We'd like to add a mobile balanced tool support arm to the catalogue: an arm on a trolley that takes the weight of a hand-held power tool while the user guides it. Schools, labs and small shops would buy it, about 150 a year. They share one between several tools and benches, so a user must be able to rebalance it without tools. It can't depend on a power or air supply of its own.

It has to carry 10 kg: tools with a round body 74 to 102 mm across and up to 20 N m of torque, pointed in any direction. The tool should move up and down at least 550 mm in one sweep, starting no higher than 800 mm above the floor. Between jobs we need to shift that whole band up by 180 mm for taller benches. At every height it should work from 0.5 to 1.05 m from the trolley's centre, in front and to both sides. It must stay where it is let go, on floors up to 1 degree out of level, and take no more than 40 N to raise or lower at a gentle 0.25 m/s. If the tool comes out, the arm must not fly up faster than 1.5 m/s. Moving parts should leave 25 mm for fingers, as ISO 13854 asks, and the tool's lead needs guiding.

One person has to push it through a 900 mm doorway with the arm secured, so keep it under 220 kg. With the heaviest tool at full stretch I want half as much again in hand against tipping. It lives indoors, dry but dusty.

# The design

## Three moments that size everything

With the forearm level the tool hangs 390 + 86 + 560 + 115 + 280 = 1,431 mm from the column. I estimate the arm at 18 kg. With a 10 kg tool:

- **Tilting at the shoulder:** about 270 N m.
- **Drift on a 1 degree floor:** 270 × sin 1° = 4.7 N m.
- **Lifting:** tool, head and half the bars make 18 kg; 18 × 9.81 × 0.56 = 99 N m. With the bare ring it is 44 N m.

## Choices that could have gone another way

| Question | Chosen | Alternative | Why it loses |
|---|---|---|---|
| Carrying the weight | gas spring | counterweight on a 200 mm tail | 99 / (9.81 × 0.2) = 50 kg more on the arm |
| | | coil spring of the same 6 N/mm | 1,900 / 6 = 320 mm of preload; the whole gas spring is 260 mm long |
| Forearm | two parallel bars | one bar | the head would lean 53 degrees at the foot of the lift |
| Bench height | clamped telescopic column | 670 mm bars that sweep 730 mm | a fifth more lifting moment, for a change made only between jobs |
| Standing up | heavy deck | 45 kg base | wheels 0.48 m out all round, too wide for the door |

## A deck that is the counterweight

The deck is 800 × 800 × 30 mm of steel, 150 kg. With the castors swivelled the worst way, the nearest tipping edge is 256 mm from the column. The deck alone restores 150 × 9.81 × 0.256 = 377 N m. Tool and arm overturn with about 200 N m.

The upper column is a 119.2 mm aluminium tube, 840 mm long, so that its guides are still 218 mm apart, centre to centre, when it is raised 200 mm. They then carry 270 / 0.218 = 1.2 kN. A 250 N gas spring carries column and arm while the height is set. This is done with the arm folded and the tool out; a screw then clamps the slit outer tube.

## Pivots that swing freely but do not drift

The shoulder's bearings stand 90 mm apart and take 3 kN each. The post is 29 mm thick at its weakest place, a round groove where the press fit ends: 270,000 / 2,394 mm³ = 113 MPa, in alloy steel of 1,000 MPa. The groove's notch effect raises this by about half, to 170 MPa, against a fatigue limit of about 450 MPa.

At shoulder and elbow, disc springs press a friction pad on a 35 mm drum with 800 N. At a friction of 0.4 this gives 5.6 N m against the 4.7 needed. The head's brake gives 330 × 0.4 × 0.015 = 2 N m, against 0.8 from the floor and the arm's own lean. Pads and springs come out from outside, with the arm in place.

Plungers park shoulder and elbow at 30, 90 and 150 degrees each way. Folded, the forearm lies 195 mm off the centre line, inside the deck's width.

## One spring for any tool up to 10 kg

The 1,900 N gas spring lies inside the upper bar, away from fingers. It drives a push rod whose foot sits on a rocker in the elbow. A knob and an M10 screw tip the rocker, which moves the foot between 22 and 54 mm from the upper pivot. At about 2,000 N, 99 N m needs 50 mm and 44 N m needs 22 mm. About fourteen turns go from bare ring to full load. The same knob corrects the spring's change with temperature.

A groove in the spring's tube damps its outward stroke, in case the tool slips out. A rubber pad ends the lift both ways. A plunger locks the lift at four heights for tool changes and travel.

## Pointing the tool and holding its torque

The ring's centre lies on the swivel axis, so the tool's weight does not turn the swivel. The ring tilts 90 degrees each way, and an inner ring rolls on four bronze rollers. Six screws with rubber-faced shoes grip the tool. At 360 N each and a friction of 0.5 they hold 6 × 360 × 0.5 × 0.037 = 40 N m on the thinnest.

The roll lock stands 68 mm out: 20 / 0.068 = 294 N on a 6 mm pin. A level tool's torque then goes into the two bars, as a couple or as twist, and does not lift the arm. A tool that points down also needs the swivel and head locks.

## Making 150 a year

Most pieces come from bar, tube and plate. Only three shapes earn a pattern or mould.

| Pieces | Material | Process | What it asks of the shape |
|---|---|---|---|
| Deck | S235 | flame cut, drilled | flat, tapped from both faces |
| Push handle | S235 tube | bent | one radius |
| Lower column | S355 cylinder tube | turned, slit, welded, honed | open flange, so the hone runs through |
| Upper column, plug | 6061 | sawn and ground; turned | same alloy, to weld |
| Column guides, shoulder cap, elbow plug | acetal | turned | round |
| Column cap | S355 | turned | |
| Posts | 42CrMo4 | turned, ground | |
| Swing link | A356 | sand cast, bored | one core, 6 mm walls |
| Elbow block, head housing | 6061 | milled | |
| Side plates, ring cover | 6061 | laser cut, then milled or drilled | flat |
| Bars | 6061 box tube | sawn, milled | constant section |
| Rocker | C45 | milled | |
| Trim screw, nut | 42CrMo4, bronze | turned | |
| Lift pad | NBR | moulded | straight holes |
| Head spindle | S355 | turned | weldable |
| Offset tube, drop tube | S235 | bent; sawn | |
| Corner clamp | A356 | investment cast | cored bores |
| Yoke, tilt hub | 304 | bent; turned | weldable together |
| Rings, rollers | 6061, bronze | turned | |
| Brake pads | phenolic laminate | milled or turned | |

Bought: castors, gas springs, bearings, bushes, plungers, knobs, disc springs, lead straps and tool screws.

## The tool's lead

The arm has no wiring. The lead runs through a 25 mm eye beside the elbow and a 16 mm hole in the tab above it. A moulded mains plug passes neither, so both have a 12 mm slot through which the lead is laid in. The tab's slot opens upward and the eye's away from the arm, as the lead pulls down behind the tab and inward at the eye.

Two hook-and-loop straps hold the lead on the upper bar's back and two on top of the offset tube. On the bar their ends lap over the lead, as a second thickness underneath would leave only 24 mm to the lower bar. Lowering the lift takes up about 40 mm of lead at the tab, and raising it about 90 mm at the head, so the lead is strapped with that much slack, and with the head straight ahead, where it reaches furthest. Between tab and bar it lies across the trim knob, and has to be pushed aside to turn it.

## Building and servicing it

Castors, handle and lower column go on the deck, then the column's gas spring and the upper column. The cap, with its post, is screwed to that spring in the open before it closes the column. Link, elbow and bars follow.

With the trim wound to its full-load stop and the bars at the top, the linkage spans the spring's free length. The front pins therefore go in, and come out for service, without load. Head, tubes and ring come last.

## Check against the brief

| Target | Verdict |
|---|---|
| 150 a year | met: two castings and one moulding need tooling |
| Rebalance without tools; no supply | met: trim knob; gas springs |
| 10 kg, 74 to 102 mm | not shown at the top end: 10 kg needs 50 of the trim's 54 mm, on estimated weights, so the arm has to be weighed and a stronger spring fitted if it falls short; the drawn-back shoes leave just 102 mm, with nothing to spare, so their tolerances have to be added up and thinner pads chosen to suit |
| 20 N m | met for a level tool. Pointing down, **missed** without help: elbow and shoulder hold 5.6 N m, so the user adds about 14 N at full stretch and more closer in, or parks both (step 2) |
| Any direction | **missed** straight up, where the swivel stands in every tool's way, and for long tools (step 4): the ring tilts 90 degrees each way, but the swivel's underside is 156 mm above the ring's centre, so a tool that reaches further back than that cannot point straight down |
| 550 mm sweep from 800 mm | met: 611 mm from 723 mm |
| Shift 180 mm | met: 200 mm, with the tool out |
| 0.5 to 1.05 m | met: at least 1,208 mm at every height; the elbow folds the head's axis to within 470 mm, from where the head swings the tool to 500, and the shoulder turns all round |
| Stays put on 1 degree | to be tested: 5.6 against 4.7 N m depends on the pads' friction; in the lift, an estimated 10 to 18 N of friction must hold up to 10 N of imbalance, which at worst leaves no margin, so step 3 adds drag there. **Missed** for a lopsided tool (step 3): swivel and roll have no brake, so it stays put only with their locks in |
| 40 N | to be tested: estimated 10 imbalance + 18 friction + 6 damping = 34 N |
| 1.5 m/s if the tool comes out | to be tested: estimated 1.3 m/s |
| 25 mm for fingers | **missed**: the bars stay 27 mm apart, and 25.6 mm at a strap, but near the elbow the push rod comes to about 7 mm from the lower bar and the rocker's nose dips into it, the ring passes the yoke at 20 mm beside the tilt hub, and the gaps at the end stops of lift and elbow close fully. Step 1 closes them off or widens them |
| Lead guided | met: a lead up to 12 mm thick is laid in at the elbow, whatever its plug, and strapped to the upper bar and offset tube |
| 900 mm door | met: 800 mm, rolling straight. A braked castor turned sideways reaches 456 mm from the centre line |
| 220 kg | met: about 190 kg, estimated |
| One person pushes it | to be tested: at a rolling resistance of 0.02, 190 × 9.81 × 0.02 = 37 N on a smooth floor, more over a sill |
| Indoors, dusty | to be tested: the ball bearings are sealed, but the trim screw and its needle bearings are open |
| Tipping, 1.5 | met: 1.9 from the deck alone |

The tilt holds by friction only, about 6 N m, so a tool must be clamped within some 60 mm of its balance point. The brief sets no such limit, so this stays open until the tilt's brake is stronger (step 3).

## Next steps

None of this is in the model below yet. All four steps hold up its release.

1. Cover the push rod, the rocker and the stops of lift and elbow against fingers; the covers' own gaps have to be worked out. Set the yoke's leg further from the ring, to leave 25 mm.
2. Fit hand clamps at shoulder and elbow that hold 20 + 4.7 = 24.7 N m at any angle; the bosses may have to grow.
3. Add drag brakes to swivel, roll and lift, and strengthen the tilt's, sized by trial with a lopsided tool. The lift's may add 40 − 34 = 6 N.
4. Fit a yoke that carries the ring beside the swivel axis, so that tools pointing straight up or down pass the swivel and the tubes above it. Their weight then turns the swivel, which step 3's brake must hold, and adds to the drift at shoulder and elbow, which has to be worked out again.

design.py (build123d, millimetres) builds the pieces and their assembly, and ends with product, the parts list, where each made piece names the folder of its shop programs. Its other words: bodies: what moves as one, the first standing still; joins: how the copies of a body hold; joints: a tree, each at 0 in the pose drawn; holds_by: the pair that keeps a setting, or hand, or load; stops: copies that meet at the end of a range; loops: pins that close a linkage; couples: gears, screws, belts and cables; rolls: how it runs on the floor; order: each copy with the way it comes from, and how far; show: about six seconds of the product at work; along: threaded on before the wire is fixed; carries: the load of its use; yearly: how many are made in a year; spec: the ratings, loads, sizes and flows of such a product; drives: what moves each axis; tools: tool points with their payload. Part 1 of 4:

FILE: design.py
"""Mobile balanced tool support arm: a gas-spring parallelogram with a gimbal ring, on a telescopic column and a trolley."""

from collections import namedtuple
from math import acos, asin, atan2, cos, degrees, hypot, radians, sin, tan

from build123d import *


# Pose and ranges, in degrees
SHOULDER_POSE, ELBOW_POSE, LIFT_POSE = -59, -6, 14.5
ROCKER_POSE = 4  # trimmed for a tool of about 7 kg
ELBOW_RANGE, TILT_RANGE = 150, 90  # each way
HEAD_SWING = (-130, 140)  # at every height the offset tube stays over 30 from the grab handle and the upper bar
LIFT_LOW, LIFT_HIGH = -53, 17  # the bars stay 27 apart, over the 25 that ISO 13854 asks for fingers
PAYLOAD = 10  # kg, for tools of 74 to 102 across and up to 20 N m

# Fits, on the diameter
GROUND_PRESS, TURNED_PRESS, RUN, SLIP = 0.04, 0.07, 0.05, 0.1
GUIDE_PLAY = 0.3  # of acetal guides in a honed bore
BEARING_PRESS, BEARING_SLIP = 0.015, 0.02  # the deep seat of a pair of bearings is N7, the bore before it G7
DOWEL_PRESS = 0.02  # holes for dowels and wrapped bushes are reamed this much under
DRUM_PIN_PLAY = 0.02  # the drums' pins go in between fitted bearings, so they slide in, with retaining compound
LEAD = 0.5  # lead-in chamfer

# ISO metric screws: pitch, clearance hole, cap head, its key, key of countersunk and button heads, key of set screws
PITCH = {3: 0.5, 4: 0.7, 5: 0.8, 6: 1, 8: 1.25, 10: 1.5, 12: 1.75}
CLEAR = {3: 3.4, 4: 4.5, 5: 5.5, 6: 6.6, 8: 9, 10: 11, 12: 13.5}
CAP_HEAD = {4: 7, 5: 8.5, 6: 10, 8: 13, 10: 16}
CAP_KEY = {4: 3, 5: 4, 6: 5, 8: 6, 10: 8}
FLAT_KEY = {3: 2, 5: 3, 6: 4, 8: 5, 10: 6, 12: 8}
LOW_HEAD = {8: (5, 5)}  # DIN 7984: height and key
SET_KEY = {6: 3, 8: 4, 10: 5, 12: 6, 16: 8}
DOG_D, DOG_L, DOG_EDGE = {8: 5.5, 10: 7}, {8: 4, 10: 5}, 0.3  # dog points, ISO 4028
THIN_NUT = {10: (16, 5)}  # ISO 4035
LOCK_NUT = {8: (13, 6.8, 9.2), 10: (16, 8.4, 11.4)}  # across flats, height of the hexagon and in all
SINK = 2.24  # ISO 10642 head, in diameters
M8_ROOT, M8_RELIEF, M10_ROOT, M12_ROOT, M12_RELIEF = 6, 2.15, 7.8, 9.4, 4.15  # thread reliefs

# Ball bearings: bore, outside, width, shoulder of the inner ring
B6906, B6005, B6003, B6001, B6200 = (30, 47, 9, 35), (25, 47, 12, 32), (17, 35, 10, 22.8), (12, 28, 8, 17.1), (10, 30, 9, 16.4)
BUSH_BORE, BUSH_D, BUSH_L, BUSH_FLANGE_D, BUSH_FLANGE = 16, 18, 12, 24, 1  # ISO 3547 flanged bush
THRUST_BEARING, THRUST_WASHER_T = (10, 24, 4), 1  # needle cage AXK 1024 between two washers AS 1024
WAVE_WASHER, WAVES, WAVE_FREE, WAVE_GAP = (17, 24, 0.25), 3, 2.4, 1.6  # single-turn wave spring: 70 N in that gap

# Drag brakes of shoulder, elbow, head swing and tilt: a set screw presses a friction pad through disc springs
DISC_SPRING, DISCS, DISCS_FREE, DISCS_FITTED = (7.2, 14, 0.8), 3, 3.3, 2.6  # DIN 2093 A 14 in series: 800 N as fitted
HEAD_DISC_SPRING, HEAD_DISCS, HEAD_DISCS_FREE, HEAD_DISCS_FITTED = (5.2, 10, 0.5), 5, 3.75, 2.8  # DIN 2093 A 10 in series: 330 N as fitted
BRAKE_WASHER, BRAKE_SCREW_L = (4.3, 12, 1.6), 8  # DIN 7349, at the tilt
BRAKE_PLUG, BRAKE_PLUG_L, HEAD_BRAKE_SCREW = (16, 1.5), 10, (12, 12)  # pad and discs pass through the cores of these threads
PAD_D, HEAD_PAD_D, PAD_PLAY, PAD_T, TILT_PAD_T = 14, 10, 0.2, 4, 5
PAD_FLATS, PAD_CORNER_R, PAD_WINDOW_R, DISC_WAY = 12, 2.5, 20, 14.5  # at shoulder and elbow two flats key the pad in the spacer's window, below the discs
PAD_HOLE, HEAD_PAD_HOLE = PAD_D + PAD_PLAY, HEAD_PAD_D + PAD_PLAY

# Indexing plungers with spring and rest position lock lift, shoulder and elbow; small ones lock swivel and roll
Plunger = namedtuple("Plunger", "d pitch length pin stroke hexagon neck collar stem knob")
PLUNGER = Plunger(d=16, pitch=1.5, length=8, pin=8, stroke=8, hexagon=(19, 6), neck=(14, 18), collar=(11, 3), stem=6, knob=(31, 18))
SMALL_PLUNGER = Plunger(d=10, pitch=1, length=7, pin=6, stroke=5, hexagon=(12, 4), neck=(11, 9), collar=(8, 2), stem=4, knob=(21, 11))
PLUNGER_HOLE, SMALL_PLUNGER_HOLE = PLUNGER.pin + 0.2, SMALL_PLUNGER.pin + 0.2

# The head's lock: the dog of the knob's M8 stud enters one of a ring of holes
DOG_HOLE, LOCK_GAP, LOCK_HOLE, DRUM_STEP = 5.7, 0.5, 8.5, 1

# Trolley
WHEEL_D, WHEEL_W, RIM_D = 100, 32, 86
CASTER_H, CASTER_TRAIL, CASTER_PLATE, CASTER_HOLES = 128, 37, (85, 105, 4), (60, 80)  # EN 12532 top plate
CASTER_HEAD_R, CASTER_RACE, FORK_HALF, FORK_WALL, CASTER_AXLE_D = 37, 12, 24, 3, 12
CASTER_SCREW_L = 16  # with low heads, under which the forks swivel
CASTER_REAR_X, CASTER_FRONT_X, CASTER_Y = -330, 293, 338
DECK, DECK_T, DECK_R = 800, 30, 30
DECK_TOP = CASTER_H + DECK_T
HOOP_D, HOOP_WALL, HOOP_X, HOOP_SPAN, HOOP_H, HOOP_R = 40, 3, -378, 500, 700, 100
HOOP_PLUG_RIM, HOOP_PLUG_L = 4, 30

# Column
FLANGE, FLANGE_T, FLANGE_R, FLANGE_HOLES = 190, 10, 15, 150
FLANGE_BORE = 127  # the hone runs right through
LOWER_D, LOWER_WALL, LOWER_L = 135, 5, 488
LOWER_TUBE = (140, 125)  # its stock: cylinder tube with a bore of 125 H8
LOWER_BORE = 125.6  # honed to H8 after welding, which takes out 0.3 a side of distortion
LOWER_Z = DECK_TOP + FLANGE_T
LOWER_TOP = LOWER_Z + LOWER_L
SLIT, SLIT_L, CROSS_SLIT_L = 3, 40, 96
LUG_DROP, LUG_H, LUG_GAP, LUG_W, LUG_FACE, EAR_T, EAR_Y = 15, 22, 4, 32, 72, 10, 85
GUIDE_L, GUIDE_RIM = 80, 2
KEY_DROP, KEY_SLOT, KEY_SCREW_L, COLUMN_TRAVEL = 62, 7.4, 25, 200
KEY_BOSS_D, KEY_BOSS_H, KEY_BOSS_HOLE = 22, 7, 16
UPPER_TUBE, UPPER_WALL, UPPER_L, UPPER_TOP = 120, 5, 840, 1045
UPPER_D, UPPER_BORE = 119.2, UPPER_TUBE - 2 * UPPER_WALL  # the drawn tube is ground to h8
UPPER_Z = UPPER_TOP - UPPER_L
KEY_Z = LOWER_TOP - KEY_DROP
FOOT_RIM, FOOT_SPIGOT, FOOT_BORE, FOOT_SCREW_Z, FOOT_SCREW_SUNK = 15, 22, 86, 11, 0.4
PLUG_RIM, PLUG_SPIGOT, PILOT_D, PILOT_L = 9, 15, 40, 5
CAP_D, CAP_T, CAP_EDGE_R, CAP_PCD, NECK_D, NECK_H, NECK_RIM_D, NECK_RIM = 122, 20, 4, 92, 40, 18, 45, 6
CAP_Z = UPPER_TOP + PLUG_RIM
LIFTER_D, LIFTER_L, LIFTER_ROD_D, LIFTER_ROD_L, LIFTER_STUD = 23, 545, 10, 515, 9  # the gas spring that carries the column

# Shoulder and elbow pivots; the shoulder's bearings stand further apart for its greater moment
POST_SPIGOT, POST_COLLAR, POST_THREAD, END_WASHER_T, SHOULDER_WASHER_T = 40, 7, 19, 8, 11
POST_HEAD_D, POST_HEAD, POST_TAIL_D, POST_TAIL = 36, 5, 20, 42
POST_RELIEF_R, POST_RELIEF, POST_RELIEF_Z = 3, 0.5, 6  # the shoulder's post has no step: its press fit ends in this round groove
SHOULDER_SPACER, ELBOW_SPACER = 81, 55
SHOULDER_STACK, ELBOW_STACK = 2 * B6906[2] + SHOULDER_SPACER, 2 * B6005[2] + ELBOW_SPACER
DRUM_D, OUTER_SPACER_BORE, BOSS_THROAT = 35, 36, 42
ABUTMENT_D, ABUTMENT_DEPTH = 43, 2  # an outer spacer touches the outer rings only
PARK_Z, PARK_BAND_D, PARK_BAND, BRAKE_Z = 13, 40, 20, 42  # along the spacers, from the deep bearing
PARK_HOLES, PARK_PIN, PARK_WAY, SPACER_KEY_L = 6, (5, 40), 12, 10
SHOULDER_PARK_DEPTH, ELBOW_PARK_DEPTH = 6, 4  # through the shoulder's thinner band, blind in the elbow's
PARK_RING, PARK_SPOT_D = (16.2, 22, 2), 28  # the plunger's distance ring and its spot face
O_RING, O_RING_GROOVE, O_RING_Z, CAP_SPIGOT = (38.5, 2), 2.65, 4.5, 9  # holds a cap in the throat, squeezed by an eighth
PRY_GAP, PRY_DEPTH = 1, 2  # a screwdriver gets under the rim of each cap
SHOULDER_POST_Z = CAP_Z + CAP_T + NECK_H

# Swing link; heights from where its centre line meets the shoulder's axis
LINK_L, LINK_RISE, LINK_Z, BOSS_D = 390, 216, 1143, 62
SHOULDER_BOSS, ELBOW_BOSS = (-48, 76), (153, 249)
LINK_W, LINK_ROOT, LINK_TIP, LINK_CROWN = 61.6, 105, 75, 20  # width, and upright depth at each end
LINK_WALL, LINK_END_WALL, LINK_BLEND, CORE_NECK, CORE_NECK_DROP = 6, 44, 3, (24, 36), 14
SHOULDER_TURNS, ELBOW_TURNS = (-130, -130, 180), (125, 90, -14)  # park lock, brake and key screw, about the way from the deep bearing to the mouth
STUB_X, STUB_LEAN = 133, 27
STUB_D, STUB_TOP_D, STUB_STEP, STUB_L, STUB_CAP_T = 32, 29, 42, 90, 4
STUB_CONE, STUB_STUD, STUB_BORE, STUB_BORE_L, STUB_RIB_D = 10, 19, 20, 55, 40
SHOULDER_CAP_RIM, SHOULDER_CAP_CONE, DOME_D, DOME_H = 3, 9, 24, 41
ELBOW_PLUG_D, ELBOW_PLUG_RIM, ELBOW_PLUG_BORE = 51, 2.5, 34
STOP_R, STOP_PAD_D, STOP_PAD_BLEND, STOP_PIN, STOP_PIN_DEPTH, BUFFER_D, BUFFER_H = 34, 26, 2, (12, 36), 28, 20, 9

# Elbow bracket; x outward and z up from the underside of the block
ELBOW_Z = LINK_Z + ELBOW_BOSS[1] + 1
GAP, PLATE_T, PIN_PILOT = 64, 8, 2
BLOCK_FOOT_H, BLOCK_BASE_H, BLOCK_REAR, BLOCK_FRONT, BLOCK_H = 32, 48, -20, 4, 155
BLOCK_HUB_H, BLOCK_FLAT = 9, 29
HEEL_TIP, HEEL_W, HEEL_BLEND = 40, 18, 8.5
TAB_W, TAB_TOP, TAB_HOLE, TAB_HOLE_Z = 30, 194, 16, 177
CORD_SLOT = 12  # the tool's lead is laid through it into the tab's hole and the eye, as its plug passes neither
BLOCK_SCREWS = [(-7, 50), (-7, 139)]
BLOCK_DOWELS = [(-8, 74), (-8, 115)]
DOWEL_IN_PLATE = 6
ELBOW_PLATE = [(-9, 44, 12), (95, 44, 12), (143, 122, 12), (143, 143, 12), (-9, 143, 12)]  # centres and radii of its corners
EYE_D, EYE_BORE, EYE_T, EYE_FOOT, EYE_Y, EYE_Z = 42, 25, 13, 17, 62, 21
EYE_BASE, EYE_THREAD, EYE_STUD_L = (22, 21, 6), 9, 20
EYE_REACH = EYE_Y - BLOCK_FLAT - EYE_BASE[2]

# Forearm
LOWER_PIVOT, PIVOT_STEP, BAR_L = (86, 49), (42, 83), 560
UPPER_PIVOT = (LOWER_PIVOT[0] + PIVOT_STEP[0], LOWER_PIVOT[1] + PIVOT_STEP[1])
BAR_W, BAR_H, BAR_WALL, BAR_R, BAR_END = 50, 40, 4, 5, 19
SLEEVE_D, SLEEVE_L = 22, GAP - 2 * BUSH_FLANGE - WAVE_GAP - 0.1
SLEEVE_Y = GAP / 2 - BUSH_FLANGE - SLEEVE_L / 2 - 0.1
UPPER_WINDOW, LOWER_WINDOW, THUMB_WINDOW = (-2 * BAR_END, 235, 40), (-2 * BAR_END, 140, 30), (460, 498, 24)  # from, to and width
GRAB_X, GRAB_Y, GRAB_D, GRAB_WALL = (84, 446), 38, 30, 2
BRACKET_T, BRACKET_R, BRACKET_SOCKET, TONGUE_L, TONGUE_T, GRAB_ACCESS = 16, 19, 10, 20, 3, 15
STRAP_W, STRAP_T, BAR_STRAP_X, TUBE_STRAP_X = 20, 1.5, (260, 410), (90, 185)  # for the tool's lead; from the upper bar's rear pivot and from the head's axis

# Lift pad: both bars land on it, between the head plates; each land runs between two distances from its bar's pivot
UPPER_LAND, LOWER_LAND, LIFT_PAD_NOSE, LIFT_PAD_W = (16, 58), (41, 17), (47, 41), 63
LIFT_PAD_PINS, LIFT_PAD_PIN, LIFT_PAD_HOLE = [(11, 40.5), (28, 46)], (8, 75), 7.8

# Lift lock: a plunger in the left elbow plate enters a sector on the lower bar
PLUNGER_R, SECTOR_T, SECTOR_HUB_R, SECTOR_TIP_R, SECTOR_RIM, SECTOR_STEP, SECTOR_STEPS = 45, 5, 18, 12, 9, 16, 4
SECTOR_SCREW_X, NUT_STRIP = (90, 120), (54, 20, 8)

# Balancing: the trim screw tips the rocker, which carries the foot of the push rod
ROCKER_PIVOT, TRUNNION = (LOWER_PIVOT[0], 87), (56, 129)
ROCKER_FRONT, ROCKER_REAR, ROCKER_W, ROCKER_R, ROCKER_NOSE_R, ROCKER_TRAVEL = 50, 40, 26, 12, 10, (-10, 27)
FRONT_SLOT, REAR_SLOT = (40, 10.4), (46, 16)  # length and width of each fork
ROCKER_BELLY, ROCKER_HEEL = 13.5, 18  # the heel gives the back the slope at which the trim screw's collar lands flat on it
SHAFT_D, NUT_D, ROCKER_SPACER_D = 12, 16, 16
KEEPER_D, KEEPER_T, KEEPER_THREAD = 15, 5, 9
TRUNNION_D, TRUNNION_FLAT, TRUNNION_SEAT = 22, 7, 26
TRUNNION_FLOAT, PLATE_SCATTER = 0.3, 0.7  # a journal is 9 long, for a rolled and coated plate of 7.8 to 8.5
TRIM_D, TRIM_COLLAR_D, TRIM_TOP, TRIM_PIN_Z, TRIM_RELIEF = 10, 20, 27, 18, 3.15
PLATE_WASHER_D, PLATE_WASHER_T = 36, 5

# The gas spring lies wholly inside the upper bar, out of reach of fingers; its clevis rolls under the bar's back and drives the push rod
SPRING_D, SPRING_TUBE_L, SPRING_ROD_D, SPRING_ROD_L, SPRING_STUD, SPRING_SEAT_X = 28, 175, 14, 150, 9, 525
SPRING_Z = BAR_H / 2 - BAR_WALL - B6200[1] / 2
SPRING_SEAT_PLAY, SPRING_SEAT_HOOK = 0.8, 8
CLEVIS_W, CLEVIS_L, CLEVIS_NOSE, CLEVIS_FORK, CLEVIS_NECK, CLEVIS_PIN_L = 20, 40, 12, 20, (18, 15), 36  # DIN 71752 G10x20
PUSH_L, PUSH_D, PUSH_STUD = 240, 12, 11
PUSH_EYE_D, PUSH_EYE_W, PUSH_EYE_L, PUSH_NECK_D, SPRING_PIN_D = 20, 10, 30, 15, B6200[0]

# Head; x outward and z up from the lower front pivot
HEAD_BOLT, HEAD_DOWEL, HEAD_AXIS = (72, 8), (45, 8), 115
HEAD_PLATE = [(0, -4, 14), (*HEAD_BOLT, 26), (*PIVOT_STEP, 19), (6, 26, 20)]
HEAD_WASHER_D, HEAD_WASHER_T, HEAD_BOLT_D, HEAD_DOWEL_D = 47, 5, 16, 10
HOUSING_REAR, HOUSING_Z, HOUSING_W, HOUSING_FLOOR, HOUSING_THROAT = 36, (-18, 34), GAP - SLIP, 4, 29
WAIST_X, WAIST_R, WAIST_DEPTH = -15, 9, 4.5
HEAD_SPACER, HEAD_SHOULDER_D, HOOK_DEPTH = 24, 22, 15
HEAD_DRUM_D, HEAD_INDEX_STEP, HEAD_INDEX_DEPTH, HEAD_DRUM_PIN = 30, 45, 3.3, (5, 25)
HEAD_BRAKE_TURN, HEAD_BRAKE_Z, HEAD_BRAKE_THREAD = 90, 2.5, 13  # the pad runs below the lock's holes
HEAD_STOP_R, HEAD_STOP_D, STOP_GROOVE_PLAY, STOP_GROOVE_DEPTH = 23, 6, 0.4, 4
COLLAR_D, COLLAR_Z, SEAT_D, SEAT_Z, SPINDLE_SPIGOT = 56, (34.5, 44), 42, 48, 15
END_CAP_Z, END_BOSS_D, END_BOSS_Z = (-31, -18.5), 30, -39
HEAD_BEARING_Z = HOUSING_Z[0] + HOUSING_FLOOR
HEAD_STACK = 2 * B6003[2] + HEAD_SPACER
HEAD_DRUM_Z = HEAD_BEARING_Z + HEAD_STACK / 2
LOCK_Z, LOCK_KNOB_D, LOCK_KNOB_T, LOCK_STUD = 11, 40, 15, 20

# Offset tube and corner clamp
TUBE_D, TUBE_WALL, TUBE_R, OFFSET, CORNER_Z = 28, 3, 70, 280, 157
CORNER_L, CORNER_D, CORNER_NECK_D, CORNER_NECK, CORNER_BALL_D, CORNER_BORE_L = 74, 41, 37, 26, 42, 46
CORNER_LUG_AT, CORNER_LUG_OUT, CORNER_LUG_R, CORNER_LUG_L, CORNER_SEAT = 59, 25, 12, 34, 10
CORNER_SLIT, CORNER_SAW_D, CORNER_SLIT_END = 2, 80, 58
TUBE_PIN_D, TUBE_PIN_EDGE = 6, 10  # cross pins lock the tubes
CORNER_PIN_AT = CORNER_L - CORNER_BORE_L + TUBE_PIN_EDGE

# Swivel; z up from the yoke rod
SWIVEL_DROP = 254
SWIVEL_D, SWIVEL_TOP_D, SWIVEL_H, SWIVEL_LIP, SWIVEL_CAP_H, SWIVEL_SPLIT, SWIVEL_RIM = 52, 42, 56, 4, 19, 0.3, 8
SWIVEL_STEP_Z, SWIVEL_STEP = 50, 1
SWIVEL_DRUM_D, SWIVEL_INDEX_STEP, SWIVEL_INDEX_DEPTH, SWIVEL_DRUM_PIN, SWIVEL_LOCK_TURN, SWIVEL_SPOT_D = 24, 60, 3.3, (4, 20), 135, 18
SWIVEL_THROAT, SWIVEL_SPACER, SWIVEL_PCD, SWIVEL_STUD, SWIVEL_RELIEF = 22, 12, 39, 14, 2.15
SWIVEL_NECK_D, SOCKET_D, SOCKET_Z, SOCKET_DEPTH, SOCKET_PIN_TURN = 28, 36, (67, 94), 22, 50
SWIVEL_BEARING_Z = SWIVEL_H - SWIVEL_LIP - 2 * B6001[2] - SWIVEL_SPACER
SWIVEL_LOCK_Z = SWIVEL_BEARING_Z + B6001[2] + SWIVEL_SPACER / 2
SWIVEL_LOCK_R = B6001[1] / 2 + SMALL_PLUNGER.length
DROP_Z = SOCKET_Z[1] - SOCKET_DEPTH
DROP_L = SWIVEL_DROP - (CORNER_L - CORNER_BORE_L) - DROP_Z
SOCKET_PIN_Z = DROP_Z + SOCKET_DEPTH / 2

# Yoke and tilt hub
ROD_D, YOKE_R, YOKE_OFFSET, YOKE_TIP, RING_DROP = 14, 20, 118, 27, 175
YOKE_SLEEVE_D, YOKE_SLEEVE_L = 17, 35
YOKE_PIN_X, YOKE_PIN_D, YOKE_PIN_L = 19.5, 5, 28  # keys the rod in the swivel
HUB_D, HUB_REAR_D, HUB_L, HUB_RIM, HUB_FACE, HUB_SOCKET_R = 60, 38, 36, 18, 93, 11
AXLE_FLANGE_D, AXLE_FLANGE_T, HUB_RECESS, AXLE_BORE = 54, 5, 5.2, 10.5
TILT_STOP_R, TILT_STOP_D, TILT_STOP_L, TILT_STOP_IN, TILT_PAD_R, TILT_PAD_DEPTH = 14.5, 4, 18, 9, 19.8, 10

# Tool ring; z along the tool
RING_D, RING_T, RING_EDGE_R, RING_MOUTH, RING_FLAT = 188, 22, 4, 130, 92
RING_BORE, RING_LIP, COVER_D, COVER_T, COVER_PCD = 154, 4.5, 178, 3, 166
INNER_D, INNER_T, INNER_BORE, INNER_VEE = 152, 13, 126, 3  # the rollers run on the two flanks, which no hole crosses
JAWS, JAW_TURN, JAW_W, JAW_FILLET, JAW_SCREW_L = 6, 15, 14, 3, 22
SHOE_R, SHOE_D, SHOE_T, SHOE_PAD_T, SHOE_RIVET_D = 51, 18, 2, 1.5, 3  # the rubber-faced shoes, fully drawn back
SHOE_RIVET_HEAD = (5, 0.6)  # it lies sunk in the pad
SHOE_BACK = SHOE_R + SHOE_PAD_T + SHOE_T
JAW_R = SHOE_BACK + 0.2
ROLLERS, ROLLER_D, ROLLER_RELIEF, ROLLER_AXLE_D, ROLLER_AXLE_IN, ROLLER_POCKET = 4, 9, 1, 4, 3, 15.5
ROLLER_TURN, COVER_SCREW_TURN = 45, 22.5
KEY_HOLE_TURN, KEY_HOLE_D = 30, 4.5  # with the roll locked, a key reaches each tool screw through a hole of its own
ROLL_LOCK_R, ROLL_LOCK_TURN, ROLL_INDEX_DEPTH, COVER_LOBE_R = 68, 110, 5, 9
ROLL_RING = (10.2, 14, SMALL_PLUNGER.length - COVER_T)  # the plunger's distance ring
ROLLER_R = (INNER_D + ROLLER_D) / 2 + 0.03
INNER_Z = (COVER_T - RING_LIP) / 2


def polar(radius, angle):
    return radius * cos(radians(angle)), radius * sin(radians(angle))


def nut_place(rocker_angle):
    dx, dz = polar(ROCKER_REAR, rocker_angle)
    return ROCKER_PIVOT[0] - dx, ROCKER_PIVOT[1] - dz


def nut_drop(rocker_angle):
    """How far the trim nut stands from the trunnion."""
    x, z = nut_place(rocker_angle)
    return hypot(TRUNNION[0] - x, TRUNNION[1] - z)


TRIM_COLLAR_END = round(nut_drop(ROCKER_TRAVEL[0]) - ROCKER_HEEL, 1)
TRIM_END = round(nut_drop(ROCKER_TRAVEL[1]) + NUT_D / 2, 1)
CASTERS = [(x, y) for x in (CASTER_REAR_X, CASTER_FRONT_X) for y in (-CASTER_Y, CASTER_Y)]
CASTER_SCREWS = [(x + i * CASTER_HOLES[0] / 2, y + j * CASTER_HOLES[1] / 2) for x, y in CASTERS for i in (-1, 1) for j in (-1, 1)]
FLANGE_SCREWS = [(i * FLANGE_HOLES / 2, j * FLANGE_HOLES / 2) for i in (-1, 1) for j in (-1, 1)]
HOOP_FEET = [(HOOP_X, j * HOOP_SPAN / 2) for j in (-1, 1)]
CAP_SCREWS = [polar(CAP_PCD / 2, 90 * k) for k in range(4)]
SWIVEL_SCREWS = [polar(SWIVEL_PCD / 2, 45 + 90 * k) for k in range(4)]
ROLLER_PLACES = [polar(ROLLER_R, ROLLER_TURN + 360 / ROLLERS * k) for k in range(ROLLERS)]
COVER_SCREWS = [polar(COVER_PCD / 2, COVER_SCREW_TURN + 90 * k) for k in range(4)]
JAW_ANGLES = [JAW_TURN + 360 / JAWS * k for k in range(JAWS)]
KEY_HOLE_ANGLES = [KEY_HOLE_TURN + 360 / JAWS * k for k in range(JAWS)]
ROLL_LOCK_AT = polar(ROLL_LOCK_R, ROLL_LOCK_TURN)
ROLL_INDEXES = [polar(ROLL_LOCK_R, angle + ROLL_LOCK_TURN - KEY_HOLE_TURN) for angle in JAW_ANGLES]
HEAD_INDEX_ANGLES = [HEAD_INDEX_STEP * k for k in range(-3, 3)]
SWIVEL_INDEX_ANGLES = [SWIVEL_INDEX_STEP * k for k in range(-2, 3)]
PARK_STEP = 360 / PARK_HOLES
PARK_ANGLES = [PARK_STEP * (k + 0.5) for k in range(PARK_HOLES)]
PLUNGER_AT = (LOWER_PIVOT[0] - PLUNGER_R, LOWER_PIVOT[1])
SECTOR_HOLES = [polar(PLUNGER_R, 180 - LIFT_POSE + SECTOR_STEP * k) for k in range(SECTOR_STEPS)]
ELBOW_PLATE_HOLES = BLOCK_SCREWS, [LOWER_PIVOT, UPPER_PIVOT], [ROCKER_PIVOT, TRUNNION], SHAFT_D, [(BLOCK_DOWELS, 8 + DOWEL_PRESS)]
HEAD_PLATE_HOLES = [], [(0, 0), PIVOT_STEP], [HEAD_BOLT], HEAD_BOLT_D, [([HEAD_DOWEL], HEAD_DOWEL_D - DOWEL_PRESS), (LIFT_PAD_PINS, LIFT_PAD_PIN[0] + DOWEL_PRESS)]
ROCKER_HOLES = [(0, SHAFT_D), (ROCKER_FRONT, SPRING_PIN_D - DOWEL_PRESS), (-ROCKER_REAR, NUT_D)]
ROCKER_SLOTS = [(ROCKER_FRONT, *FRONT_SLOT), (-ROCKER_REAR, *REAR_SLOT)]
SHOULDER_SEAT = SHOULDER_POST_Z + POST_COLLAR + SHOULDER_STACK - LINK_Z
ELBOW_SEAT = ELBOW_Z - POST_COLLAR - ELBOW_STACK - LINK_Z
BOSSES = [(0, *SHOULDER_BOSS), (LINK_L, *ELBOW_BOSS)]
STUB_Z = LINK_ROOT / 2 + (LINK_RISE + (LINK_TIP - LINK_ROOT) / 2) * STUB_X / LINK_L
STUB_PLACE = Pos(STUB_X, 0, STUB_Z) * Rot(0, -STUB_LEAN, 0) * Pos(0, 0, 0.3 - STUB_CONE)
ON_BASE = (Align.CENTER, Align.CENTER, Align.MIN)
HANGING = (Align.CENTER, Align.CENTER, Align.MAX)
FLIP = Rot(180, 0, 0)


# Sketches and holes that many pieces use


def R(radius):
    """Marks a corner of an outline as rounded; a plain third number chamfers it."""
    return -radius


def outline(points, plane=Plane.XY):
    """A face through corners (x, y), (x, y, chamfer) or (x, y, R(radius))."""
    corners = []
    for before, here, after in zip(points[-1:] + points[:-1], points, points[1:] + points[:1]):
        p, size = Vector(*here[:2]), here[2] if len(here) > 2 else 0
        a, b = (Vector(*before[:2]) - p).normalized(), (Vector(*after[:2]) - p).normalized()
        half = acos(max(-1, min(1, a.dot(b)))) / 2
        leg = size if size >= 0 else -size / tan(half)
        crown = p + (a + b).normalized() * (size - size / sin(half)) if size < 0 else None
        corners.append((p + a * leg, crown, p + b * leg))
    edges = []
    for (start, crown, end), following in zip(corners, corners[1:] + corners[:1]):
        if (end - start).length > 1e-6:
            edges.append(Edge.make_line(start, end) if crown is None else Edge.make_three_point_arc(start, crown, end))
        if (following[0] - end).length > 1e-6:
            edges.append(Edge.make_line(end, following[0]))
    return plane * Face(Wire(edges))


def half_section(points):
    """The section of a turned piece, through corners (radius, z)."""
    return outline(points, Plane.XZ)


def belt(circles, plane=Plane.XY):
    """The face inside a taut belt round circles (x, y, radius), listed counter-clockwise."""
    normals = [degrees(atan2(b[1] - a[1], b[0] - a[0]) - acos((a[2] - b[2]) / hypot(b[0] - a[0], b[1] - a[1]))) for a, b in zip(circles, circles[1:] + circles[:1])]
    on = lambda circle, angle: Vector(*circle[:2]) + Vector(*polar(circle[2], angle))
    edges = []
    for k, circle in enumerate(circles):
        sweep = (normals[k] - normals[k - 1]) % 360
        edges.append(Edge.make_three_point_arc(*(on(circle, normals[k - 1] + sweep * t) for t in (0, 0.5, 1))))
        edges.append(Edge.make_line(on(circle, normals[k]), on(circles[(k + 1) % len(circles)], normals[k])))
    return plane * Face(Wire(edges))


def core_drill(d):
    return round(d - PITCH[d] + 0.01, 1)


def drill_depth(d, thread):
    return thread + 3 * PITCH[d]


class TurnedHole(BasePartObject):
    """A hole that goes down from the current locations, through corners (radius, z)."""

    def __init__(self, points):
        super().__init__(Solid.revolve(half_section([(0, points[0][1]), *points]), 360, Axis.Z), mode=Mode.SUBTRACT)


def tapped_hole(d, thread, through=False):
    core, depth = core_drill(d) / 2, drill_depth(d, thread)
    end = [(0, -thread)] if through else [(core, -thread), (core, -depth), (0, -depth - 0.6 * core)]
    TurnedHole([(d / 2, 0), (d / 2, -thread), *end])


def seat_hole(d, depth, lead=LEAD):
    TurnedHole([(d / 2 + lead, 0), (d / 2, -lead), (d / 2, -depth), (0, -depth)])


def plain_hole(d, depth):
    TurnedHole([(d / 2, 0), (d / 2, -depth), (0, -depth)])


def bearing_bore(bearing, depth, lead=LEAD):
    """Only the deep bearing of a pair is pressed; the one at the mouth slides in, with retaining compound."""
    seat_hole(bearing[1] + BEARING_SLIP, depth - bearing[2], lead)
    plain_hole(bearing[1] - BEARING_PRESS, depth)


def drilled_hole(d, depth):
    TurnedHole([(d / 2, 0), (d / 2, -depth), (0, -depth - 0.3 * d)])


def countersunk_hole(d, depth):
    head, hole = SINK * d / 2, CLEAR[d] / 2
    TurnedHole([(head, 0), (hole, hole - head), (hole, -depth), (0, -depth)])


def radial(radius, angle, z=0, x=0):
    """A place on a cylinder about z, with its own z pointing outward."""
    return Pos(x, 0, z) * Rot(0, 0, angle) * Pos(radius, 0, 0) * Rot(0, 90, 0)


def beside(x, y, z):
    """A place on a side face, with its own z pointing away from the middle plane."""
    return Pos(x, y, z) * Rot(90 if y < 0 else -90, 0, 0)


def sleeve(d, bore, length, edge=LEAD):
    with BuildPart() as part:
        revolve(half_section([(bore / 2, 0, edge), (d / 2, 0, edge), (d / 2, length, edge), (bore / 2, length, edge)]), Axis.Z)
    return part.part


def tapped_pin(d, length, screw, thread):
    with BuildPart() as part:
        revolve(half_section([(0, 0), (d / 2, 0, LEAD), (d / 2, length, LEAD), (0, length)]), Axis.Z)
        with Locations(FLIP, Pos(0, 0, length)):
            tapped_hole(screw, thread)
    return part.part


def sunk_washer(d, thickness, screw):
    with BuildPart() as part:
        revolve(half_section([(0, 0), (d / 2, 0, LEAD), (d / 2, thickness, 1), (0, thickness)]), Axis.Z)
        with Locations((0, 0, thickness)):
            countersunk_hole(screw, thickness)
    return part.part


# Trolley


def make_deck():
    with BuildPart() as part:
        with BuildSketch():
            RectangleRounded(DECK, DECK, DECK_R)
        extrude(amount=DECK_T)
        with Locations(*[Pos(x, y, DECK_T) for x, y in FLANGE_SCREWS]):
            tapped_hole(10, 19)
        with Locations((0, 0, DECK_T)):  # for the column's gas spring
            tapped_hole(8, 12)
        with Locations(*[Pos(x, y, 0) * FLIP for x, y in CASTER_SCREWS]):
            tapped_hole(8, 16)
        with Locations(*[Pos(x, y, 0) * FLIP for x, y in HOOP_FEET]):
            countersunk_hole(12, DECK_T)
    return part.part


def make_push_handle():
    half, top = HOOP_SPAN / 2, HOOP_H - HOOP_PLUG_RIM
    with BuildPart() as part:
        with BuildLine(Plane.YZ) as path:
            FilletPolyline((-half, 0), (-half, top), (half, top), (half, 0), radius=HOOP_R)
        with BuildSketch(Plane((0, -half, 0))):
            Circle(HOOP_D / 2)
            Circle(HOOP_D / 2 - HOOP_WALL, mode=Mode.SUBTRACT)
        sweep(path=path.wire())
    return part.part


def make_handle_plug():
    spigot = HOOP_D / 2 - HOOP_WALL - 0.2
    with BuildPart() as part:
        revolve(half_section([(0, 0), (HOOP_D / 2, 0), (HOOP_D / 2, HOOP_PLUG_RIM), (spigot, HOOP_PLUG_RIM), (spigot, HOOP_PLUG_L, 1), (0, HOOP_PLUG_L)]), Axis.Z)
        with Locations(FLIP):
            tapped_hole(12, HOOP_PLUG_L, through=True)
    return part.part


# Column


def make_column_flange():
    with BuildPart() as part:
        with BuildSketch():
            RectangleRounded(FLANGE, FLANGE, FLANGE_R)
            Circle(FLANGE_BORE / 2, mode=Mode.SUBTRACT)
        extrude(amount=FLANGE_T)
        with Locations(*[Pos(x, y, FLANGE_T) for x, y in FLANGE_SCREWS]):
            countersunk_hole(10, FLANGE_T)
    return part.part


def make_lower_column():
    with BuildPart() as part:
        with BuildSketch():
            Circle(LOWER_D / 2)
            Circle(LOWER_BORE / 2, mode=Mode.SUBTRACT)
        extrude(amount=LOWER_L)
        with BuildSketch(Plane.XZ):  # the T-shaped slit frees two jaws
            with Locations((0, LOWER_L - SLIT_L)):
                SlotOverall(CROSS_SLIT_L, SLIT)
                Rectangle(SLIT, SLIT_L, align=(Align.CENTER, Align.MIN))
        extrude(amount=LOWER_D, mode=Mode.SUBTRACT)
        with Locations(radial(LOWER_D / 2, 90, LOWER_L - KEY_DROP)):
            plain_hole(KEY_BOSS_HOLE, 2 * LOWER_WALL)
    return part.part


def make_key_boss():
    spigot, length = KEY_BOSS_HOLE / 2 - 0.1, LOWER_WALL - 1
    with BuildPart() as part:
        revolve(half_section([(0, -length), (spigot, -length, LEAD), (spigot, 0), (KEY_BOSS_D / 2, 0), (KEY_BOSS_D / 2, KEY_BOSS_H, 1), (0, KEY_BOSS_H)]), Axis.Z)
        with Locations((0, 0, KEY_BOSS_H)):
            tapped_hole(10, KEY_BOSS_H + length, through=True)
    return part.part


def lug_plan():
    inner, ear, outer, tip = LUG_GAP / 2, LUG_GAP / 2 + EAR_T, LUG_GAP / 2 + LUG_W, EAR_Y + LUG_H / 2
    with BuildSketch() as plan:
        add(outline([(inner, 0), (inner, -tip), (ear, -tip), (ear, -LUG_FACE, R(4.5)), (outer, -LUG_FACE), (outer, 0)]))
        Circle(LOWER_D / 2, mode=Mode.SUBTRACT)
    return plan.sketch


def make_clamp_lug():
    with BuildPart() as part:
        extrude(lug_plan(), amount=LUG_H / 2, both=True)
        fillet(part.edges().filter_by(Axis.X).group_by(Axis.Y)[0], LUG_H / 2 - 1)
        with Locations(Pos(LUG_GAP / 2 + EAR_T, -EAR_Y, 0) * Rot(0, 90, 0)):
            plain_hole(CLEAR[8], EAR_T)
    return part.part


def make_guide_sleeve():
    bore, seat = (UPPER_D + SLIP) / 2, (LOWER_BORE - GUIDE_PLAY) / 2
    with BuildPart() as part:
        revolve(half_section([(bore, GUIDE_RIM, LEAD), (LOWER_D / 2, GUIDE_RIM), (LOWER_D / 2, 0), (seat, 0), (seat, -GUIDE_L, LEAD), (bore, -GUIDE_L, LEAD)]), Axis.Z)
        with Locations((0, -LOWER_D / 2, GUIDE_RIM)):
            Box(SLIT, 20, GUIDE_L + GUIDE_RIM, align=HANGING, mode=Mode.SUBTRACT)
        with Locations(radial(LOWER_D / 2, 90, -KEY_DROP)):
            plain_hole(CLEAR[10], 10)
    return part.part


def make_upper_column():
    with BuildPart() as part:
        with BuildSketch():
            Circle(UPPER_D / 2)
            Circle(UPPER_BORE / 2, mode=Mode.SUBTRACT)
        extrude(amount=UPPER_L)
        with BuildSketch(Plane.XZ):  # the key screw's slot
            with Locations((0, KEY_Z - UPPER_Z - COLUMN_TRAVEL / 2)):
                SlotOverall(COLUMN_TRAVEL + DOG_D[10], KEY_SLOT, rotation=90)
        extrude(amount=-UPPER_D, mode=Mode.SUBTRACT)
        with Locations(*[radial(UPPER_D / 2, angle, FOOT_SCREW_Z) for angle in (0, 180)]):
            head, hole = SINK * 5 / 2 + FOOT_SCREW_SUNK, CLEAR[5] / 2
            TurnedHole([(head, 0), (hole, hole - head), (hole, -2 * UPPER_WALL), (0, -2 * UPPER_WALL)])
    return part.part


def make_guide_foot():
    rim, spigot = (LOWER_BORE - GUIDE_PLAY) / 2, UPPER_BORE / 2 - 0.15
    with BuildPart() as part:
        revolve(half_section([(FOOT_BORE / 2, -FOOT_RIM), (rim, -FOOT_RIM, 2), (rim, 0, LEAD), (spigot, 0), (spigot, FOOT_SPIGOT, 1), (FOOT_BORE / 2, FOOT_SPIGOT)]), Axis.Z)
        with Locations(*[radial(spigot, angle, FOOT_SCREW_Z) for angle in (0, 180)]):
            tapped_hole(5, 14, through=True)
    return part.part


def make_column_plug():
    spigot = UPPER_BORE / 2 - 0.2
    with BuildPart() as part:
        revolve(half_section([(PILOT_D / 2, -PLUG_SPIGOT), (spigot, -PLUG_SPIGOT, 1), (spigot, 0), (UPPER_D / 2, 0), (UPPER_D / 2, PLUG_RIM, LEAD), (PILOT_D / 2, PLUG_RIM, LEAD)]), Axis.Z)
        with Locations(*[Pos(x, y, PLUG_RIM) for x, y in CAP_SCREWS]):
            tapped_hole(8, PLUG_RIM + PLUG_SPIGOT, through=True)
    return part.part


def make_column_cap():
    bore, lip, pilot, top = B6906[0] / 2, B6906[3] / 2, (PILOT_D - RUN) / 2, CAP_T + NECK_H
    with BuildPart() as part:
        revolve(half_section([(bore, -PILOT_L, 1), (pilot, -PILOT_L, LEAD), (pilot, 0), (CAP_D / 2, 0, LEAD), (CAP_D / 2, CAP_T, R(CAP_EDGE_R)), (NECK_D / 2, CAP_T),
                              (NECK_D / 2, top - NECK_RIM), (NECK_RIM_D / 2, top - NECK_RIM), (NECK_RIM_D / 2, top, 1), (lip, top), (lip, top + POST_COLLAR), (bore, top + POST_COLLAR)]), Axis.Z)
        with Locations(*[Pos(x, y, CAP_T) for x, y in CAP_SCREWS]):
            CounterBoreHole(CLEAR[8] / 2, 7.5, 9)
    return part.part


# Shoulder and elbow pivots


def post_holes(bearing, stack):
    """The places of a post's end screw, and of the cross pin that keys its drum; the bending moment is least there."""
    end = POST_COLLAR + stack
    return Pos(0, 0, end - 0.5), radial(bearing[0] / 2, 0, end - bearing[2] - PARK_Z)


SHOULDER_POST_HOLES, ELBOW_POST_HOLES = post_holes(B6906, SHOULDER_STACK), post_holes(B6005, ELBOW_STACK)
POST_HEAD_Z = -NECK_H - CAP_T - PILOT_L
POST_END_Z = POST_HEAD_Z - POST_HEAD - POST_TAIL


def make_shoulder_post():  # pressed in from below; the rated tool at full reach bends it with 110 MPa in the groove
    seat, journal, head, tail = (B6906[0] + GROUND_PRESS) / 2, B6906[0] / 2, POST_HEAD_D / 2, POST_TAIL_D / 2
    (end, pin), under = SHOULDER_POST_HOLES, POST_HEAD_Z - POST_HEAD
    with BuildPart() as part:
        revolve(half_section([(0, POST_END_Z), (tail, POST_END_Z, LEAD), (tail, under), (head, under, LEAD), (head, POST_HEAD_Z), (seat, POST_HEAD_Z),
                              (seat, POST_RELIEF_Z), (journal, POST_RELIEF_Z), (journal, end.position.Z, 1), (0, end.position.Z)]), Axis.Z)
        with Locations((0, 0, POST_RELIEF_Z)):
            Torus(journal - POST_RELIEF + POST_RELIEF_R, POST_RELIEF_R, mode=Mode.SUBTRACT)
        with Locations(end):
            tapped_hole(10, POST_THREAD)
        with Locations(pin):
            plain_hole(PARK_PIN[0] + DRUM_PIN_PLAY, B6906[0])
        with Locations(Pos(0, 0, POST_END_Z) * FLIP):  # the column's gas spring pushes here
            tapped_hole(8, 12)
    return part.part


def make_elbow_post():  # it turns with the forearm, so that its bending never reverses
    spigot, journal, collar, (end, pin) = (B6005[0] + GROUND_PRESS) / 2, B6005[0] / 2, B6005[3] / 2, ELBOW_POST_HOLES
    with BuildPart() as part:
        revolve(half_section([(0, -POST_SPIGOT), (spigot, -POST_SPIGOT, 1), (spigot, 0), (collar, 0), (collar, POST_COLLAR), (journal, POST_COLLAR),
                              (journal, end.position.Z, 1), (0, end.position.Z)]), Axis.Z)
        with Locations(end):
            tapped_hole(10, POST_THREAD)
        with Locations(pin):
            plain_hole(PARK_PIN[0] + DRUM_PIN_PLAY, B6005[0])
    return part.part


def pivot_drum(bearing, length, depth):
    """The spacer between two inner rings, from its deep end: the band with the park lock's holes, then the drum of the drag brake."""
    bore, hub, band, drum = (bearing[0] + RUN) / 2, (bearing[3] - 1) / 2, PARK_BAND_D / 2, DRUM_D / 2
    with BuildPart() as part:
        revolve(half_section([(bore, 0, 0.3), (hub, 0), (hub, DRUM_STEP), (band, DRUM_STEP, LEAD), (band, PARK_BAND, LEAD), (drum, PARK_BAND),
                              (drum, length - DRUM_STEP), (hub, length - DRUM_STEP), (hub, length), (bore, length, 0.3)]), Axis.Z)
        with Locations(*[radial(band, angle, PARK_Z) for angle in PARK_ANGLES]):
            drilled_hole(PLUNGER_HOLE, depth)
        with Locations(radial(band, 0, PARK_Z)):
            plain_hole(PARK_PIN[0] + SLIP, PARK_BAND_D)
    return part.part


def make_shoulder_inner_spacer():
    return pivot_drum(B6906, SHOULDER_SPACER, SHOULDER_PARK_DEPTH)


def make_elbow_inner_spacer():
    return pivot_drum(B6005, ELBOW_SPACER, ELBOW_PARK_DEPTH)


def pivot_ways(length, turns):
    """Where park lock, brake and key screw pass through boss and outer spacer: angle, and distance from the deep bearing."""
    return list(zip(turns, (PARK_Z, BRAKE_Z, length / 2)))


SHOULDER_WAYS, ELBOW_WAYS = pivot_ways(SHOULDER_SPACER, SHOULDER_TURNS), pivot_ways(ELBOW_SPACER, ELBOW_TURNS)
DEEP_ENDS = [Pos(0, 0, SHOULDER_SEAT - B6906[2]) * FLIP, Pos(LINK_L, 0, ELBOW_SEAT + B6005[2])]
PARK_AXES, BRAKE_AXES, KEY_AXES = [[end * radial(0, *way) for end, way in zip(DEEP_ENDS, ways)] for ways in zip(SHOULDER_WAYS, ELBOW_WAYS)]
PARK_SPOT_R = B6005[1] / 2 + PLUNGER.length - PARK_RING[2]


def pad_plan(play=0):
    with BuildSketch() as plan:
        Circle((PAD_D + play) / 2)
        Rectangle(PAD_FLATS + play, 2 * PAD_D, mode=Mode.INTERSECT)
        fillet(plan.vertices(), PAD_CORNER_R + play / 2)
    return plan.sketch


def brake_spacer(length, ways):
    """The spacer between two outer rings, from its deep end; it guides the brake pad, and a key screw clocks it."""
    rim, bore, relief, band = (B6005[1] - SLIP) / 2, OUTER_SPACER_BORE / 2, ABUTMENT_D / 2, PARK_BAND + ABUTMENT_DEPTH
    with BuildPart() as part:
        revolve(half_section([(relief, 0), (rim, 0, 0.3), (rim, length, 0.3), (relief, length), (relief, length - ABUTMENT_DEPTH), (bore, length - ABUTMENT_DEPTH),
                              (bore, band, LEAD), (relief, band)]), Axis.Z)
        for way, d, depth in zip(ways, (PARK_WAY, DISC_WAY, DOG_HOLE), (rim / 2, rim - PAD_WINDOW_R, rim / 2)):
            with Locations(radial(rim, *way)):
                plain_hole(d, depth)
        extrude(radial(PAD_WINDOW_R, *ways[1]) * pad_plan(PAD_PLAY), amount=-rim / 2, mode=Mode.SUBTRACT)
    return part.part


def make_shoulder_outer_spacer():
    return brake_spacer(SHOULDER_SPACER, SHOULDER_WAYS)


def make_elbow_outer_spacer():
    return brake_spacer(ELBOW_SPACER, ELBOW_WAYS)


def drum_pad(plan, drum_d, puller):
    """Hollowed to its drum; a screw in its thread sets it in and draws it out."""
    with BuildPart() as part:
        extrude(plan, amount=-2 * PAD_T)
        with Locations((0, 0, -PAD_T - drum_d / 2)):
            Cylinder(drum_d / 2, drum_d, rotation=(0, 90, 0), mode=Mode.SUBTRACT)
        tapped_hole(puller, 2 * PAD_T, through=True)
    return part.part


BRAKE_PAD, HEAD_PAD = (pad_plan(), DRUM_D, 4), (Circle(HEAD_PAD_D / 2), HEAD_DRUM_D, 3)


def make_brake_pad():
    return drum_pad(*BRAKE_PAD)


def make_shoulder_washer():
    return sunk_washer(B6906[3], SHOULDER_WASHER_T, 10)


def make_end_washer():
    return sunk_washer(B6005[3], END_WASHER_T, 10)


# Swing link


def link_section(x, wall=0):
    """An upright cut through the rising arm: flat flanks, with an elliptical back and belly."""
    width, flank = LINK_W - 2 * wall, (LINK_ROOT + (LINK_TIP - LINK_ROOT) * x / LINK_L) / 2 - LINK_CROWN
    with BuildSketch(Plane.YZ.offset(x).shift_origin((x, 0, LINK_RISE * x / LINK_L))) as section:
        with BuildLine():
            back = EllipticalCenterArc((0, flank), width / 2, LINK_CROWN - wall, arc_size=180)
            mirror(back, Plane.XZ)
            Line((width / 2, flank), (width / 2, -flank))
            Line((-width / 2, flank), (-width / 2, -flank))
        make_face()
    return section.sketch

def link_body():
    """The outside of the casting."""
    with BuildPart() as part:
        loft([link_section(0), link_section(LINK_L)], ruled=True)
        split(bisect_by=Plane.XY.offset(SHOULDER_BOSS[0] + 1), keep=Keep.TOP)
        split(bisect_by=Plane.XY.offset(ELBOW_BOSS[1] - 1), keep=Keep.BOTTOM)
        for x, low, high in BOSSES:
            with Locations((x, 0, low)):
                Cylinder(BOSS_D / 2, high - low, rotation=(0, 0, 0 if x else 180), align=ON_BASE)
        fillet(part.edges().filter_by(GeomType.BSPLINE).filter_by(lambda edge: edge.length < LINK_L / 3), LINK_BLEND)  # where the bosses join
        with Locations((LINK_L - STOP_R, 0, LINK_RISE)):
            Cylinder(STOP_PAD_D / 2, ELBOW_BOSS[1] - LINK_RISE, align=ON_BASE)
        fillet(part.edges(Select.NEW).filter_by(lambda edge: edge.center().Z < ELBOW_BOSS[1] - 1), STOP_PAD_BLEND)
    return part.part


def link_hollow():
    """The cored room in the arm, open to both bores, with a rib under the stub."""
    with BuildPart() as part:
        loft([link_section(LINK_END_WALL, LINK_WALL), link_section(LINK_L - LINK_END_WALL, LINK_WALL)], ruled=True)
        fillet(part.faces().filter_by(Plane.YZ).edges(), LINK_BLEND)
        with BuildSketch(Plane.YZ.shift_origin((0, 0, -CORE_NECK_DROP))) as neck:
            SlotOverall(CORE_NECK[1], CORE_NECK[0], rotation=90)
        sweep(neck.sketch, Edge.make_line((0, 0, -CORE_NECK_DROP), (LINK_L, 0, LINK_RISE)))
        with Locations(STUB_PLACE):
            Cylinder(STUB_RIB_D / 2, BOSS_D, rotation=(90, 0, 0), mode=Mode.SUBTRACT)
        fillet(part.edges(Select.NEW).filter_by(GeomType.LINE, reverse=True), LINK_BLEND)
    return part.part


def make_swing_link():
    with BuildPart() as part:
        add(link_body())
        add(link_hollow(), mode=Mode.SUBTRACT)
        with Locations(Pos(0, 0, SHOULDER_BOSS[0]) * FLIP):
            bearing_bore(B6906, SHOULDER_SEAT - SHOULDER_BOSS[0], 1)
        with Locations((LINK_L, 0, ELBOW_BOSS[1])):
            bearing_bore(B6005, ELBOW_BOSS[1] - ELBOW_SEAT, 1)
        with Locations(Pos(0, 0, SHOULDER_BOSS[1]), Pos(LINK_L, 0, ELBOW_BOSS[0]) * FLIP):
            seat_hole(BOSS_THROAT, 50, 1)
        with Locations(*[axis * Pos(0, 0, BOSS_D / 2) for axis in KEY_AXES]):
            tapped_hole(8, 12, through=True)
        with Locations(*[axis * Pos(0, 0, BOSS_D / 2) for axis in BRAKE_AXES]):  # M16x1.5
            plain_hole(BRAKE_PLUG[0], 12)
        with Locations(*[axis * Pos(0, 0, PARK_SPOT_R) for axis in PARK_AXES]):  # M16x1.5 in a spot face
            plain_hole(PLUNGER.d, 12)
            Cylinder(PARK_SPOT_D / 2, BOSS_D / 2, align=ON_BASE, mode=Mode.SUBTRACT)
        with Locations((LINK_L - STOP_R, 0, ELBOW_BOSS[1])):
            seat_hole(STOP_PIN[0] - DOWEL_PRESS, STOP_PIN_DEPTH)
        with Locations(STUB_PLACE):
            TurnedHole([(STUB_D / 2, STUB_CONE), (6, 0), (0, 0)])
            tapped_hole(12, STUB_RIB_D / 2 + 2, through=True)
    return part.part


def o_ring_groove(z):
    """Corners of the groove in a cap's spigot, from below."""
    spigot, root, half = (BOSS_THROAT - SLIP) / 2, O_RING[0] / 2, O_RING_GROOVE / 2
    return [(spigot, z - half), (root, z - half), (root, z + half), (spigot, z + half)]


def make_shoulder_cap():
    spigot, rim = (BOSS_THROAT - SLIP) / 2, BOSS_D / 2 - 1
    with BuildPart() as part:
        revolve(half_section([(0, -CAP_SPIGOT), (spigot, -CAP_SPIGOT, 1), *o_ring_groove(-O_RING_Z), (spigot, 0), (rim - PRY_DEPTH, 0), (rim - PRY_DEPTH, PRY_GAP), (rim, PRY_GAP),
                              (rim, SHOULDER_CAP_RIM), (DOME_D / 2, SHOULDER_CAP_CONE), (DOME_D / 2, DOME_H, R(8)), (0, DOME_H)]), Axis.Z)
    return part.part


def make_elbow_plug():
    spigot, rim = (BOSS_THROAT - SLIP) / 2, ELBOW_PLUG_D / 2
    with BuildPart() as part:
        revolve(half_section([(0, -ELBOW_PLUG_RIM), (rim, -ELBOW_PLUG_RIM, LEAD), (rim, -PRY_GAP), (rim - PRY_DEPTH, -PRY_GAP), (rim - PRY_DEPTH, 0), (spigot, 0),
                              *o_ring_groove(O_RING_Z), (spigot, CAP_SPIGOT, 1), (ELBOW_PLUG_BORE / 2, CAP_SPIGOT), (ELBOW_PLUG_BORE / 2, 1), (0, 1)]), Axis.Z)
    return part.part


def make_stub():
    root = M12_ROOT / 2
    with BuildPart() as part:
        revolve(half_section([(0, -STUB_STUD), (6, -STUB_STUD, 1.3), (6, -M12_RELIEF), (root, -M12_RELIEF), (root, 0), (6, 0), (STUB_D / 2, STUB_CONE), (STUB_D / 2, STUB_STEP, LEAD),
                              (STUB_TOP_D / 2, STUB_STEP), (STUB_TOP_D / 2, STUB_L, LEAD), (0, STUB_L)]), Axis.Z)
        with Locations((0, 0, STUB_L)):
            seat_hole(STUB_BORE, STUB_BORE_L)
    return part.part


def make_stub_cap():
    spigot = (STUB_BORE - SLIP) / 2
    with BuildPart() as part:
        revolve(half_section([(0, -12), (spigot, -12, 1), (spigot, 0), (STUB_TOP_D / 2, 0), (STUB_TOP_D / 2, STUB_CAP_T, 1), (0, STUB_CAP_T)]), Axis.Z)
    return part.part


# Elbow bracket


def block_front_view():
    half, tab = GAP / 2, TAB_W / 2
    return outline([(-half, BLOCK_FOOT_H), (half, BLOCK_FOOT_H), (half, BLOCK_H, R(4)), (tab, BLOCK_H, R(9)), (tab, TAB_TOP, R(4)),
                    (-tab, TAB_TOP, R(4)), (-tab, BLOCK_H, R(9)), (-half, BLOCK_H, R(4))], Plane.YZ)


def block_foot_plan():
    with BuildSketch() as plan:
        Circle(BOSS_D / 2)
        Rectangle(HEEL_TIP, HEEL_W, align=(Align.MIN, Align.CENTER))
        fillet(plan.vertices().filter_by_position(Axis.X, 1, BOSS_D / 2 - 0.1), HEEL_BLEND)
        fillet(plan.vertices().group_by(Axis.X)[-1], 2)
        with Locations((0, -BLOCK_FLAT)):
            Rectangle(BOSS_D, BOSS_D, align=(Align.CENTER, Align.MAX), mode=Mode.SUBTRACT)
    return plan.sketch


def block_hub_plan():
    """The hub with its heel, which cups the buffer at both ends of the elbow's swing."""
    with BuildSketch() as plan:
        add(block_foot_plan())
        add(stop_groove(STOP_R, BUFFER_D, ELBOW_RANGE, 180), mode=Mode.SUBTRACT)
    return plan.sketch


def make_elbow_block():
    with BuildPart() as part:
        extrude(block_front_view().moved(Pos(BLOCK_REAR, 0, 0)), amount=BOSS_D / 2 - BLOCK_REAR, dir=(1, 0, 0))
        with Locations((BLOCK_FRONT, 0, BLOCK_BASE_H)):
            Box(BOSS_D, 2 * GAP, TAB_TOP, align=(Align.MIN, Align.CENTER, Align.MIN), mode=Mode.SUBTRACT)
        extrude(block_foot_plan().moved(Pos(0, 0, BLOCK_HUB_H)), amount=BLOCK_FOOT_H - BLOCK_HUB_H)
        extrude(block_hub_plan(), amount=BLOCK_HUB_H)
        with Locations(FLIP):
            seat_hole(B6005[0], POST_SPIGOT + 2)
        with Locations(Pos(BLOCK_FRONT, 0, TAB_HOLE_Z) * Rot(0, 90, 0)):  # the tool's lead runs through here
            seat_hole(TAB_HOLE, BLOCK_FRONT - BLOCK_REAR, 1)
        with Locations((0, 0, TAB_HOLE_Z)):
            Box(BOSS_D, CORD_SLOT, BOSS_D, align=ON_BASE, mode=Mode.SUBTRACT)
        with Locations(*[beside(x, y, z) for x, z in BLOCK_SCREWS for y in (-GAP / 2, GAP / 2)]):
            tapped_hole(8, 20)
        with Locations(*[beside(x, y, z) for x, z in BLOCK_DOWELS for y in (-GAP / 2, GAP / 2)]):
            seat_hole(8 - DOWEL_PRESS, GAP / 2)
        with Locations(beside(0, -BLOCK_FLAT, EYE_Z)):
            tapped_hole(6, 10)
    return part.part


def eye_outline():
    with BuildSketch() as view:
        Circle(EYE_D / 2)
        Rectangle(EYE_REACH, EYE_FOOT, align=(Align.MIN, Align.CENTER))
        fillet(view.vertices().filter_by_position(Axis.X, 1, EYE_D / 2 - 0.1), 4.5)
    return view.sketch


def make_hose_eye():
    with BuildPart() as part:
        extrude(eye_outline(), amount=EYE_T / 2, both=True)
        with Locations(Pos(0, 0, EYE_T / 2), Pos(0, 0, -EYE_T / 2) * FLIP):
            seat_hole(EYE_BORE, EYE_T, 1)
        Box(EYE_D, CORD_SLOT, 2 * EYE_T, align=(Align.MAX, Align.CENTER, Align.CENTER), mode=Mode.SUBTRACT)  # opens away from the arm
        with Locations(radial(EYE_REACH, 0)):
            tapped_hole(6, EYE_THREAD)
    return part.part


def make_eye_base():
    width, height, thickness = EYE_BASE
    with BuildPart() as part:
        with BuildSketch():
            RectangleRounded(width, height, 2)
            Circle(CLEAR[6] / 2, mode=Mode.SUBTRACT)
        extrude(amount=thickness)
    return part.part
